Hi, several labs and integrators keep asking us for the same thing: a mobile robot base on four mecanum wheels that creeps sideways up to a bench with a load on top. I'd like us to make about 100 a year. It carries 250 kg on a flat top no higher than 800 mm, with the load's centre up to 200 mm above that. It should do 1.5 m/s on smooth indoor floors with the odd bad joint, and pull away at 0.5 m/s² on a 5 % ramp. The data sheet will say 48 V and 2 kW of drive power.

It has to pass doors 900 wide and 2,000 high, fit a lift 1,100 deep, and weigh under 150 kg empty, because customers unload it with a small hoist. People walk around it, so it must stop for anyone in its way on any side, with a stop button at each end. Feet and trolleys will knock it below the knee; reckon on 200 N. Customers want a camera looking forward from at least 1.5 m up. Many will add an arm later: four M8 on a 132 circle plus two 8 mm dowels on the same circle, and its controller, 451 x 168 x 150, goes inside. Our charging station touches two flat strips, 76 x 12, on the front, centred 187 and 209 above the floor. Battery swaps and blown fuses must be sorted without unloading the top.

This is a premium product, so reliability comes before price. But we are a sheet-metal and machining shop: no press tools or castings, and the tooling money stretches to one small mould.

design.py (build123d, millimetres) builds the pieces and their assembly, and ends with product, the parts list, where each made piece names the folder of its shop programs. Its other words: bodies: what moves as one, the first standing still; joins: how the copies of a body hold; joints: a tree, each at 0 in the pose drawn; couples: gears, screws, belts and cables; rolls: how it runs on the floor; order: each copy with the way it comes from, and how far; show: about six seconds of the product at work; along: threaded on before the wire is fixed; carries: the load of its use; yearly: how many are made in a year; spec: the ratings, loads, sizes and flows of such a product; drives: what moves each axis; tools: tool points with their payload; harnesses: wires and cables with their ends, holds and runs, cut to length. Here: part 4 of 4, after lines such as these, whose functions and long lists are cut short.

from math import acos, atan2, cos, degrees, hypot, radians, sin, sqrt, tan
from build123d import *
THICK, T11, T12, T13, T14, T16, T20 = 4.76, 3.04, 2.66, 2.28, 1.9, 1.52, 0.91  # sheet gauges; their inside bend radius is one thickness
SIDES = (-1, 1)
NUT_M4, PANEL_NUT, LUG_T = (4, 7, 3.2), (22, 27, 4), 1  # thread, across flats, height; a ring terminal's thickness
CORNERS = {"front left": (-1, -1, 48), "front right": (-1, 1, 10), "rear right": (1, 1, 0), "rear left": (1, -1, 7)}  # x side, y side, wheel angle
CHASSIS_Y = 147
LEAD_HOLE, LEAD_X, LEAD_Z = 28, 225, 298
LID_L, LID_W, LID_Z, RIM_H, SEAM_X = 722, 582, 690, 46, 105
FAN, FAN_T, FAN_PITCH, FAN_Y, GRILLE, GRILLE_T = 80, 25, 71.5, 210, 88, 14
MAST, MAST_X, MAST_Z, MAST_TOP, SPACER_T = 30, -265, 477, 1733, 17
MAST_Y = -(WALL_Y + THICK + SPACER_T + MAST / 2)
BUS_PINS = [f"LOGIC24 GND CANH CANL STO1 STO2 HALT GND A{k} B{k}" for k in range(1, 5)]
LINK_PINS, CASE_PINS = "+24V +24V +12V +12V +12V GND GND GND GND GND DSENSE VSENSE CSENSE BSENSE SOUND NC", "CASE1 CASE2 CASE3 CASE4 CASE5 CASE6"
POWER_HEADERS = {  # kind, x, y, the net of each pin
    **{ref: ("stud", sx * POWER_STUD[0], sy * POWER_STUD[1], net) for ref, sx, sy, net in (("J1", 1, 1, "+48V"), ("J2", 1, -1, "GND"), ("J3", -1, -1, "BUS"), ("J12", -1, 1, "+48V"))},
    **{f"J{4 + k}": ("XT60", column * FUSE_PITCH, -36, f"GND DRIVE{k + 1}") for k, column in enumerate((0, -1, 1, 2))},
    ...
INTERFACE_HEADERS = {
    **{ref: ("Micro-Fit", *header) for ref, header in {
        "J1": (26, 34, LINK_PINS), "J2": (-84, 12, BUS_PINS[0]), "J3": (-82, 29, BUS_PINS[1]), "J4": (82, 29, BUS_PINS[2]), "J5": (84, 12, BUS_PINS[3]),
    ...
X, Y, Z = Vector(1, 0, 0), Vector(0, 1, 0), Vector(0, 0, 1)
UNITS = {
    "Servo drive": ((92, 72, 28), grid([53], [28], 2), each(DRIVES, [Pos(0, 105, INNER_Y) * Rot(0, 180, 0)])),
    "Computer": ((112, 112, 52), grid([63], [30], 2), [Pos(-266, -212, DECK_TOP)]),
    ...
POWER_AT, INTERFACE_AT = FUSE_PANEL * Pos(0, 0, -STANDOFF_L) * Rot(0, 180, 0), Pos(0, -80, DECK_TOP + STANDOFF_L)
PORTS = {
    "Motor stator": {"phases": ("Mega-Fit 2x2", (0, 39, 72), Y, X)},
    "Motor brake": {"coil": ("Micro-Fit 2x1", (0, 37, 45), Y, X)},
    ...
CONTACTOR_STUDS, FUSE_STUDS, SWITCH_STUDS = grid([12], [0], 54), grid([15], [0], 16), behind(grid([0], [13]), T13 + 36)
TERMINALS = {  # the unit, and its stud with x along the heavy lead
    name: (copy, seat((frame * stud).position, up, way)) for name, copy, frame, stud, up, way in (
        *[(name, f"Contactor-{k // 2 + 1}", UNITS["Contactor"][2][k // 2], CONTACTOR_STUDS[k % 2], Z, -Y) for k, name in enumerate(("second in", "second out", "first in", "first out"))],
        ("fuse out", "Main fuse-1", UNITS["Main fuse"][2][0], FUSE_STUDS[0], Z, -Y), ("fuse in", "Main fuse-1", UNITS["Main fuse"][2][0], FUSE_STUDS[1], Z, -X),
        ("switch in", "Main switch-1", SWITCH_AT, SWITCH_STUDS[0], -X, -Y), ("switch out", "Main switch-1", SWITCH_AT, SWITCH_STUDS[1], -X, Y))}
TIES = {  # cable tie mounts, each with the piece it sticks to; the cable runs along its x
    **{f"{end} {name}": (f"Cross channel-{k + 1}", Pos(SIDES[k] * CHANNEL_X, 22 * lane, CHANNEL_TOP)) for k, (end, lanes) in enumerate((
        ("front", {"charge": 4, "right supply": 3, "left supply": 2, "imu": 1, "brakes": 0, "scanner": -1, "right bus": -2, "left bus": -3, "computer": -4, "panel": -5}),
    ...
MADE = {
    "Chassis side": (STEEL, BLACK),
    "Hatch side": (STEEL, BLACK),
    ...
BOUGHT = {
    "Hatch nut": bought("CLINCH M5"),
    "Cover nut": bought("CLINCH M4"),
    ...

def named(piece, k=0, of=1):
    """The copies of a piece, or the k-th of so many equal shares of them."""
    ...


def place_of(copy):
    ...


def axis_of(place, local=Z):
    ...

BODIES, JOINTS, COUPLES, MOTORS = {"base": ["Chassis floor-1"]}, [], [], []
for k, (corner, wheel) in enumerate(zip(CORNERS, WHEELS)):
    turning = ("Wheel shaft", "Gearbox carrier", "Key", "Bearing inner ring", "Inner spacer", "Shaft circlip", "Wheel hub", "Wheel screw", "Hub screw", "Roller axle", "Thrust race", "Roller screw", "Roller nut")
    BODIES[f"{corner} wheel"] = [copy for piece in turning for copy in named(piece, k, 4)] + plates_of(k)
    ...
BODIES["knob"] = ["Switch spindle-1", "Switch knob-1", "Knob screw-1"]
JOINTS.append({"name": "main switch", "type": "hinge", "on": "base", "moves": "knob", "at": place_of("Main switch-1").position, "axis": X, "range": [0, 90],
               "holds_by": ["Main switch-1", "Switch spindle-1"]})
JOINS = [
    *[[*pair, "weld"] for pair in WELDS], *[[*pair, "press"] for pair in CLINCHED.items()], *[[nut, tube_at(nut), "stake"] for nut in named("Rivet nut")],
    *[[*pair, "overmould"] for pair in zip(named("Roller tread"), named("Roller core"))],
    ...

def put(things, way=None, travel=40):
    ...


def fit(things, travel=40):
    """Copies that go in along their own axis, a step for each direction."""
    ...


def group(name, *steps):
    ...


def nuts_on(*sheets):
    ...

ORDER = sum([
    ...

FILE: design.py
    put("Battery-1", Y, 480), group("hatch", put("Battery hatch-1"), put(named("Battery pad"), -Y)), put("@hatch", Y, 200), fit("Hatch screw", 20),
], [])


# ---------------------------------------------------------------- wiring
# 48 V: battery, 30 Ah, 54.8 V full -> 50 A fuse -> main switch -> power board (converters 5 A and 3 A, an arm's outlet 15 A); 16 mm2.
# Drive bus, 48 V, 42 A: power board -> two contactors in series -> power board -> 15 A fuse and "supply" lead to each servo drive.
#   The pre-charge resistor bridges the second contactor only. The safety controller closes the first, and the second after 1.5 s and READY (bus within 3 V).
#   Above 56.5 V the power board's chopper puts the 3 ohm brake resistor across the bus: 18.8 A through a 20 A fuse, 1.06 kW; a loaded stop returns 0.82 kW at most, and 310 J.
#   5 mA flow through that fuse, the resistor and its thermal switch to the safety controller's CHOPPER input. An open fuse or lead, a shorted transistor
#   or a hot resistor ends them: after 1 s the controller halts the robot and opens both contactors, with 1.9 kJ at most in the resistor.
# Charging, 12 A: strips or rear socket -> two ideal diodes in series -> 15 A fuse -> the battery's charge port. It works with the battery flat or the
#   main switch off, and nothing flows back to the strips. The battery reports charge, current and temperature on CAN.
# 24 V, 6 A, from its converter: drive logic ("bus", 1.5 A); scanners and safety controller (1.5 A); its outputs to brakes and contactor coils (2.6 A); fans (0.5 A).
#   With the battery flat, a relay lets 24 V at the auxiliary socket feed all of these but the fans.
# 12 V, 8 A, from its converter: computer (5 A), router (1.1 A), light strips (2 A). 5 V: made on the interface board; cameras and inertial unit take USB.
#   The fuses of both rails reset themselves.
# Each motor and encoder: its servo drive, which passes tracks A and B on to the safety controller. Fans and lights: the interface board's outputs.
# From the four wheels' speeds the safety controller picks one of eight scanner fields by three CASE pairs: creep, dock, ahead slow and fast, back, left, right, turn.
# Both stop buttons in series, and each scanner's two outputs, reach it in two channels. It drops HALT, the drives slow at 2 m/s2, and at rest or after 0.9 s
#   it opens their STO inputs and the brakes close. A stop button also opens both contactors and an arm's stop pair; mirror contacts and reset are read before a restart.
# Brakes, 1.4 A: only the safety controller's two-pole output, which switches and tests plus (LIFT) and minus (SINK); either pole alone closes them.
#   The release key is one of its inputs: it lifts the brakes from standstill, with STO open, and a stop button, 0.3 m/s or 60 s closes them again.
# The ring terminals on the power board sit on its four M5 studs, under the nuts that come with these
def port(copy, name):
    plug, at, out, row = PORTS[copy.rpartition("-")[0]][name]
    return end_on(copy, plug, at, out, row)


def battery(side, y, pitch):
    """Crimp contacts that clip into an end of the battery connector."""
    return end_on("Battery connector-1", "ferrule", (side * UNITS["Battery connector"][0][0] / 2, y, 22), X * side, Y, pitch=pitch)


def end_on(copy, by, at, out, row=X, **more):
    place = place_of(copy)
    return {"on": copy, "by": by, "at": (place * Pos(at)).position, "out": axis_of(place, out), "row": axis_of(place, row), **more}


def ring_on(terminal):
    copy, stud = TERMINALS[terminal]
    return {"on": copy, "by": "ring M5", "at": stud.position, "out": axis_of(stud, X), "row": axis_of(stud)}


def inline(by, at, out, row, mates):
    """One half of a plug pair where sub-assemblies part."""
    return {"by": by, "at": at, "out": out, "row": row, "mates": mates}


def power(ref, **more):
    return {"board": "Power board-1", "ref": ref, **more}


def power_stud(ref):
    return power(ref, by="ring M5", out=axis_of(POWER_AT, X * POWER_HEADERS[ref][1]).normalized())


def interface(ref, **more):
    return {"board": "Interface board-1", "ref": ref, **more}


def harness(name, after, ends, *runs, d=5, breakouts={}, **conductors):
    """d: the bundle's diameter where it is tied."""
    stops = [s for run in runs for s in (run["via"] if isinstance(run, dict) else run) if isinstance(s, str)]
    ties = {s: {"tie": mount, "at": (place * Pos(0, 0, 4.4 + d / 2)).position, "along": axis_of(place, X)} for mount, (s, (_, place)) in zip(named("Tie mount"), TIES.items()) if s in stops}
    return {"name": name[0].upper() + name[1:], "after": after, "ends": ends, "holds": {**ties, **breakouts}, "runs": list(runs), **conductors}


def colour(net):
    return {"GND": "black", "CANH": "white", "CANL": "blue", "PE": "green-yellow"}.get(net, "red" if net.startswith(("DRIVE", "IN", "CABLE", "CHARGE", "LIFT")) else "orange" if "24" in net else "yellow" if "12" in net else "grey")


def wires(nets, size, amps, to="b", first=1):
    """Wires from the pins of end a, from first on, to the pins of another end."""
    return [[net, f"a.{first + k}", f"{to}.{k + 1}", f"{size} {colour(net)}", amps] for k, net in enumerate(nets.split()) if net != "NC"]


def cable(kind, d, nets, amps):
    """A cable from end a to end b, pin to pin; core colours to DIN 47100."""
    cores = [[net, str(k + 1), str(k + 1), core, amps] for k, (net, core) in enumerate(zip(nets.split(), "white brown green yellow grey pink blue red black violet".split()))]
    return [{"kind": kind, "d": d, "from": "a", "to": "b", "cores": cores}]


def ready_made(kind, d, amps):
    return [{"kind": kind, "d": d, "from": "a", "to": "b", "amps": amps}]


def covered(cover, *via):
    return {"via": list(via), "cover": cover}


BELOW, ON_DECK = (nuts_on(sheet)[-1]["put"][0] for sheet in ("Hatch side-1", "Deck-1"))
LIGHT_PINS = "LED12 GND LIGHTS"
FAN_PLUGS, STOP_PLUG, WALL_PLUG = {1: (-332, 100, 452), 2: (-332, -105, 448)}, (-295, -50, 490), (315, -255, 415)
PATCH, USB, HEAVY = ready_made("Cat6 slim patch cable, black", 4, 0.1), ready_made("USB cable, black", 3.5, 0.7), "16 mm2 silicone"
SUPPLY_LENGTHS, BUS_LENGTHS = (210, 185, 200, 210), (190, 235, 240, 180)
HARNESSES = []
for k, (corner, (sx, sy, _)) in enumerate(CORNERS.items()):
    servo = f"Servo drive-{k + 1}"
    supply, bus = port(servo, "supply"), port(servo, "bus")
    over_tray = [150, f"rear {corner.split()[1]} supply", 314, f"{corner} supply"] * (sx < 0)
    HARNESSES += [
        harness(f"{corner} phases", BELOW, {"a": port(servo, "phases"), "b": port(f"Motor stator-{k + 1}", "phases")}, ["a", 53, "b"], wires=wires("U V W PE", "AWG16 silicone", 12)),
        harness(f"{corner} encoder", BELOW, {"a": port(servo, "encoder"), "b": port(f"Motor encoder-{k + 1}", "signals")}, ["a", 115, "b"],
                cables=ready_made("8x0.14 screened encoder cable, green", 5.4, 0.1)),  # bought with the motor: 5 V, A, B, Z and three Hall tracks
        harness(f"{corner} supply", ON_DECK, {"a": power(f"J{4 + k}", keyed="label"), "b": supply},
                ["a", *over_tray, SUPPLY_LENGTHS[k], (supply["at"].X + sx * 10, sy * 45 + 15, 300), "b"], d=7, wires=wires(f"GND DRIVE{k + 1}", "AWG14 silicone", 10.4)),
        harness(f"{corner} bus", ON_DECK, {"a": interface(f"J{2 + k}", keyed="label"), "b": bus}, ["a", 100, f"{corner} bus", BUS_LENGTHS[k], (sx * 205, sy * 18 - 48, 345), (bus["at"].X + sx * 10, sy * 45 - 15, 290), "b"],
                d=6, cables=cable("10x0.14 cable in twisted pairs, violet", 6, BUS_PINS[k], 0.2)),
    ]
for k, (end, s, io_length, net_length) in enumerate((("rear", 1, 375, 440), ("front", -1, 415, 385))):
    io, net = ({**end_on(plug, by, (0, 0, 38), Z), "on": f"Scanner body-{k + 1}", "drawn": plug, "keyed": "A and D coding"}
               for plug, by in zip(named("Scanner plug", k, 2), ("M12 12", "M12 4")))
    through = lambda dx: [(s * (LEAD_X + dx), -s * (CHASSIS_Y + dy), LEAD_Z) for dy in (12, -15)]
    across = [(180, -105, 305), "chassis", 415, (-180, -110, 308), (-228, -30, 315)] if s > 0 else [(-240, 60, 298), (-246, 35, 325)]
    HARNESSES += [
        harness(f"{end} scanner", ON_DECK, {"a": io, "b": interface(f"J{7 - k}", keyed="length")}, ["a", io_length, *through(-2.4), (s * 222, -s * 60 - 10, 312), (s * 200, -22, 352), f"{end} scanner", 100, "b"],
                d=5.4, cables=cable("10x0.14 cable, black", 5.4, INTERFACE_HEADERS[f"J{7 - k}"][3], 0.3)),
        harness(f"{end} scanner network", ON_DECK, {"a": net, "b": port("Router-1", end)}, ["a", net_length, *through(2.6), *across, "b"], d=4, cables=PATCH),
    ]
for end, s, ref, left, right in (("front", -1, "J18", 1, 2), ("rear", 1, "J19", 4, 3)):
    HARNESSES.append(harness(f"{end} brakes", ON_DECK, {"a": interface(ref), "left": port(f"Motor brake-{left}", "coil"), "right": port(f"Motor brake-{right}", "coil"), **({"gauge": battery(-1, -12, 4)} if s < 0 else {})},
                             covered("sleeve", "a", 125, f"{end} brakes", 100, "fork"), ["fork", 135, "left"], ["fork", 135, "right"], *[covered("twisted", "fork", 190, (-150, -70, 272), "bay gauge", 70, "gauge")] * (s < 0),
                             breakouts={"fork": {"at": (s * 208, 0, 290), "along": Z}},
                             wires=wires("LIFT SINK", "AWG22", 0.35, "left") + wires("LIFT SINK", "AWG22", 0.35, "right", 3) + wires("CANH CANL GND", "AWG24", 0.1, "gauge", 5) * (s < 0)))
HARNESSES += [
    harness("battery", ON_DECK, {"a": battery(1, -10, 10), "fuse": ring_on("fuse in"), "return": power_stud("J2")},
            ["a", 68, "bay power", 150, (135, -105, 285), (122, -65, 310), "battery"], ["battery", 260, (232, -58, 330), (250, -78, 420), "fuse"], ["battery", 225, (236, -44, 326), (275, -55, 392), "return"], d=7.6,
            wires=[["BAT", "a.1", "fuse.1", f"{HEAVY} red", 46], ["GND", "a.2", "return.1", f"{HEAVY} black", 46]]),
    harness("fuse to switch", ON_DECK, {"a": ring_on("fuse out"), "b": ring_on("switch in")}, ["a", 130, (298, -165, 436), "b"], wires=[["FUSED", "a.1", "b.1", f"{HEAVY} red", 46]]),
    harness("switch to board", ON_DECK, {"a": ring_on("switch out"), "b": power_stud("J1")}, ["a", 71, "b"], wires=[["+48V", "a.1", "b.1", f"{HEAVY} red", 46]]),
    *[harness(f"pre-charge {net.lower()}", ON_DECK, {"a": end_on("Precharge resistor-1", "lead", (s * 20, 0, 17), Z), "b": end_on("Contactor-1", "ring M5", stud.position + Z * LUG_T, Y, Z)},
              ["a", 55, "b"], wires=[[net, "a.1", "b.1", "AWG18 PTFE red", 0.55]]) for net, s, stud in zip(("LINK", "BUS"), SIDES, CONTACTOR_STUDS)],
    harness("brake resistor", ON_DECK, {"a": power("J15"), "b": end_on("Brake resistor-1", "lead", (70, 0, 16), X, Y, pitch=6)}, ["a", 140, "rear resistor", 95, "b"], d=9,
            wires=[[net, f"a.{k}", f"b.{k}", *(("AWG16 silicone grey", 0.01) if k % 2 else ("AWG12 silicone white", 18.8))] for k, net in enumerate(POWER_HEADERS["J15"][3].split(), 1)]),
    harness("charge socket", "Socket screw-8", {"a": power("J13", keyed="length", after="@enclosure"), "b": end_on("Charge socket-1", "solder", (0, 0, -22), -Z, pitch=8)},
            ["a", 170, (290, 25, 515), "socket", 125, (305, 145, 570), "b"], d=7, wires=wires(POWER_HEADERS["J13"][3], "AWG14 silicone", 12)),
    harness("pack charge", ON_DECK, {"a": power("J14", keyed="the only female XT60 lead"), "b": battery(1, 14, 6)}, ["a", 235, (225, 25, 400), (208, 20, 326), "pack", 225, (125, -20, 275), (135, -100, 245), "bay charge", 69, "b"], d=7,
            wires=wires(POWER_HEADERS["J14"][3], "AWG14 silicone", 12)),
    harness("board to contactor", ON_DECK, {"a": ring_on("first in"), "b": power_stud("J12")}, ["a", 170, (215, 180, 398), (285, 168, 428), "b"],
            wires=[["+48V", "a.1", "b.1", f"{HEAVY} red", 42]]),
    harness("contactor link", ON_DECK, {"a": ring_on("second in"), "b": ring_on("first out")}, ["a", 93, (257, 182, 388), "b"], wires=[["LINK", "a.1", "b.1", f"{HEAVY} red", 42]]),
    harness("drive bus", ON_DECK, {"a": ring_on("second out"), "b": power_stud("J3")}, ["a", 78, "b"], wires=[["BUS", "a.1", "b.1", f"{HEAVY} red", 42]]),
    harness("charging", ON_DECK, {"a": power("J10", keyed="length"), **{end: end_on(nut, "ring M4", (0, 0, NUT_M4[2]), -X, Z) for end, nut in (("plus", "Contact nut-1"), ("minus", "Contact nut-3"))}},
            ["a", 190, "rear charge", 314, "front charge", 160, (-215, 75, 340), "neck", 37, "fork"], ["fork", 95, "plus"], ["fork", 110, "minus"], d=7, breakouts={"fork": {"at": (-269, 60, 245), "along": Z}},
            wires=[["DOCK", "a.1", "plus.1", "AWG14 silicone red", 12], ["GND", "a.2", "minus.1", "AWG14 silicone black", 12]]),
    *[harness(f"converter {volts} V", ON_DECK, {"a": power(ref), "b": port(f"Converter {volts} V-1", "power")}, covered("braid", "a", 195, f"rear converter {volts}", length, "b"), d=7,
              wires=wires(POWER_HEADERS[ref][3], "AWG18", 3)) for volts, ref, length in ((24, "J8", 255), (12, "J9", 135))],
    harness("board link", ON_DECK, {"a": power("J11"), "b": interface("J1")}, covered("braid", "a", 195, "rear link", 170, (75, -5, 385), "b"), d=9, wires=wires(LINK_PINS, "AWG20", 3)),
    *[harness(f"safety {name}", ON_DECK, {"a": interface(ref), "b": port("Safety controller-1", name)}, ["a", 100, "b"], wires=wires(INTERFACE_HEADERS[ref][3], "AWG22", amps))
      for name, ref, amps in (("io", "J12", 0.5), ("motion", "J16", 1.8))],
    harness("computer supply", ON_DECK, {"a": interface("J8"), "pc": port("Computer-1", "power"), "can": port("Computer-1", "can"), "router": port("Router-1", "power")},
            ["a", 85, "front computer"], ["front computer", 105, "pc"], covered("twisted", "front computer", 125, "can"), ["front computer", 290, (-280, -40, 375), "router"], d=6,
            wires=wires("PC12 GND", "AWG18", 3.8, "pc") + wires("CANH CANL GND", "AWG24", 0.1, "can", 3) + wires("NET12 GND", "AWG22", 0.5, "router", 6)),
    harness("coils", ON_DECK, {"a": interface("J10"), "k1": port("Contactor-1", "coil"), "k2": port("Contactor-2", "coil")},
            covered("braid", "a", 85, "rear coils", 168, (232, -98, 362), (266, -80, 348), "coils 1", 158, "coils 2"), ["coils 2", 95, "k1"], ["coils 2", 110, "k2"],
            wires=wires("COIL1 GND", "AWG24", 0.2, "k1") + wires("COIL2 GND", "AWG24", 0.2, "k2", 3)
            + [[net, a, b, "AWG24 grey", 0.1] for net, a, b in (("TEST1", "a.5", "k1.3"), ("BOTH", "k1.4", "k2.3"), ("MIRROR", "k2.4", "a.6"))]),
    *[harness(f"fan {k}", "Fan nut-8", {"a": inline("Micro-Fit 2x1", FAN_PLUGS[k], Y * s, Z, f"Front panel.fan{k}"), "b": end_on(f"Fan-{k}", "lead", (s * FAN / 2, -28, 20), X * s, Y)},
              ["a", 65, "b"], wires=wires("FAN24 FANS", "AWG24", 0.1)) for k, s in ((1, 1), (2, -1))],
    harness("front stop", "Stop contacts-1", {"a": inline("Micro-Fit 2x2", STOP_PLUG, Z, Y, "Front panel.stop"), "b": end_on("Stop contacts-1", "ferrule", (0, 0, -T16 - 40), -Z, pitch=7)},
            covered("sleeve", "a", 95, "b"), wires=wires("TEST1 LOOP1 TEST2 LOOP2", "AWG24", 0.1)),
    harness("front panel", ON_DECK, {"a": interface("J9"), **{f"fan{k}": inline("Micro-Fit 2x1", FAN_PLUGS[k], -Y * s, Z, f"Fan {k}.a") for k, s in ((1, 1), (2, -1))},
                                     "stop": inline("Micro-Fit 2x2", STOP_PLUG, -Z, Y, "Front stop.a"), "light": port("Light strip-1", "tail")},
            covered("braid", "a", 90, "front panel", 175, "front deck"), ["front deck", 60, "fork"], ["fork", 245, (-335, 0, 460), "fan1"], ["fork", 95, "fan2"],
            covered("sleeve", "fork", 140, "stop"), ["fork", 290, (-320, -170, 560), "light"], d=6, breakouts={"fork": {"at": (-342, -100, 385), "along": Z}},
            wires=wires("FAN24 FANS", "AWG24", 0.1, "fan1") + wires("FAN24 FANS", "AWG24", 0.1, "fan2", 3) + wires("TEST1 LOOP1 TEST2 LOOP2", "AWG24", 0.1, "stop", 5)
            + wires(LIGHT_PINS, "AWG24", 0.35, "light", 9)),
    harness("rear feed", ON_DECK, {"a": interface("J11"), "b": inline("Micro-Fit 2x7", WALL_PLUG, -Z, X, "Rear controls.a")}, covered("braid", "a", 90, "rear panel", 155, (235, -143, 356), "rear deck", 120, "b"), d=6,
            wires=[[net, f"a.{k}", f"b.{k}", f"AWG{20 if k > 11 else 24} {colour(net)}", 3.5 if k > 11 else 0.35] for k, net in enumerate(INTERFACE_HEADERS["J11"][3].split()[:-1], 1)]),
    harness("rear controls", "Socket screw-8", {"a": inline("Micro-Fit 2x7", WALL_PLUG, Z, X, "Rear feed.b"), "light": port("Light strip-2", "tail"),
                                                "aux": end_on("Auxiliary socket-1", "solder", (0, 0, -22), -Z, pitch=8),
                                                **{end: end_on(copy, "ferrule", (0, 0, -T16 - 40), -Z, pitch=7)
                                                   for end, copy in (("stop", "Stop contacts-2"), ("reset", "Reset contacts-1"), ("release", "Brake release contacts-1"))}},
            covered("braid", "a", 85, "left wall", 110, "controls"), ["controls", 80, "fork"],
            ["fork", 180, (284, -50, 562), "stop"], ["fork", 115, (284, -95, 565), "reset"], ["fork", 55, "release"], ["fork", 50, "aux"], ["left wall", 175, "light"], d=6,
            breakouts={"fork": {"at": (300, -150, 550), "along": X}},
            wires=wires("LOOP1 STOP1 LOOP2 STOP2", "AWG24", 0.1, "stop") + wires("SAFE24 RESET", "AWG24", 0.1, "reset", 5) + wires(LIGHT_PINS, "AWG24", 0.35, "light", 7)
            + wires("TEST2 RELEASE", "AWG24", 0.1, "release", 10) + wires("AUX24 GND", "AWG20", 3.5, "aux", 12)),
    *[harness(f"{side} light", ON_DECK, {"a": interface(ref, keyed="length"), "b": port(strip, "tail")}, ["a", *way, f"{side} post 1", 135, f"{side} post 2", 118, "b"], d=4.3,
              cables=cable("3x0.25 cable", 4.3, LIGHT_PINS, 0.35))
      for side, ref, strip, way in (("left", "J13", "Light strip-3", [255, (120, -190, 378), (180, -228, 388)]), ("right", "J14", "Light strip-4", [175, (0, 15, 385), "tray 1", 130, (-108, 40, 341), "tray 2", 210, (-125, 185, 375), (-180, 228, 388)]))],
    harness("inertial unit", ON_DECK, {"a": port("Inertial unit-1", "usb"), "b": port("Computer-1", "imu")}, ["a", 125, "front imu", 230, (-255, -40, 385), "b"], d=3.5, cables=USB),
    harness("antenna", ON_DECK, {"a": port("Router-1", "antenna"), "b": end_on("Antenna-1", "SMA", (0, 0, -12), -Z)}, ["a", 235, (-285, 190, 500), "b"], cables=ready_made("coax RG316, black", 2.5, 0.1)),
    harness("computer network", ON_DECK, {"a": port("Computer-1", "net"), "b": port("Router-1", "computer")}, ["a", 215, "b"], cables=PATCH),
    harness("panel network", ON_DECK, {"a": port("Router-1", "panel"), "b": port("Network socket-1", "inside")}, ["a", 195, (-262, 45, 385), (-255, 100, 415), "b"], cables=PATCH),
    harness("dock camera", ON_DECK, {"a": port("Computer-1", "dock"), "b": port("Camera-1", "usb")}, ["a", 295, (-305, 0, 390), (-300, 75, 410), (-320, 95, 415), "b"], cables=USB),
    harness("panel USB", ON_DECK, {"a": port("Computer-1", "mast"), "b": port("USB socket-1", "inside")}, ["a", 160, (-285, -90, 385), (-258, -110, 408), "b"], cables=USB),
    harness("mast camera", "Mast plate screw-1", {"a": {**end_on("USB plug-1", "USB-A", (0, 0, 20), Z), "on": "USB socket-1", "drawn": "USB plug-1"}, "b": port("Camera-2", "usb")},
            ["a", 230, (-402, -165, 378), (-388, -245, 347), "corner", 185, (-280, -316, 405), "foot"],
            {"via": ["foot", 1201, "top"], "dressed": True},  # the slot and its cover strip keep it straight
            covered("grey sleeve", "top", 250, (MAST_X + 8, MAST_Y, MAST_TOP + 14), (-275, -295, 1775), (-335, -235, 1745), "b"), d=4,
            breakouts={name: {"by": "tape", "on": "Mast-1", "at": (MAST_X + 8.2, MAST_Y, z), "along": Z} for name, z in (("foot", MAST_Z + 15), ("top", MAST_TOP - 40))},
            cables=ready_made("USB cable, blue", 4, 0.7)),
]

product = {
    "name": "Mecanum wheel mobile robot base",
    "yearly": 100,
    "pieces": {**{name: {"folder": name.lower().replace(" ", "_"), "material": material, "finish": finish} for name, (material, finish) in MADE.items()}, **BOUGHT},
    "bodies": BODIES,
    "joins": JOINS,
    "joints": JOINTS,
    "couples": COUPLES,
    "drives": MOTORS,
    "rolls": {"along": -X, "wheels": [[f"{corner} wheel", *named("Roller tread", k, 4)] for k, corner in enumerate(CORNERS)]},  # it also runs sideways and turns on the spot
    "tools": [{"on": "Middle skin-1", "at": [0, 0, LID_Z + T16], "payload_kg": 250}],
    "carries": [{"on": ["Middle skin-1", *named("End skin")], "newtons": 2450}],
    "harnesses": HARNESSES,
    "order": ORDER,
    "show": [{"light": True, "seconds": 0.5}, {"move": {"roll": 800}, "seconds": 2}, {"move": {"roll": -400}, "seconds": 2.5}, {"move": {"roll": 0}, "seconds": 1.5}],
    "spec": {"size": [978, 776, None], "grams": 118000, "volts": 48, "watts": 2000},
}
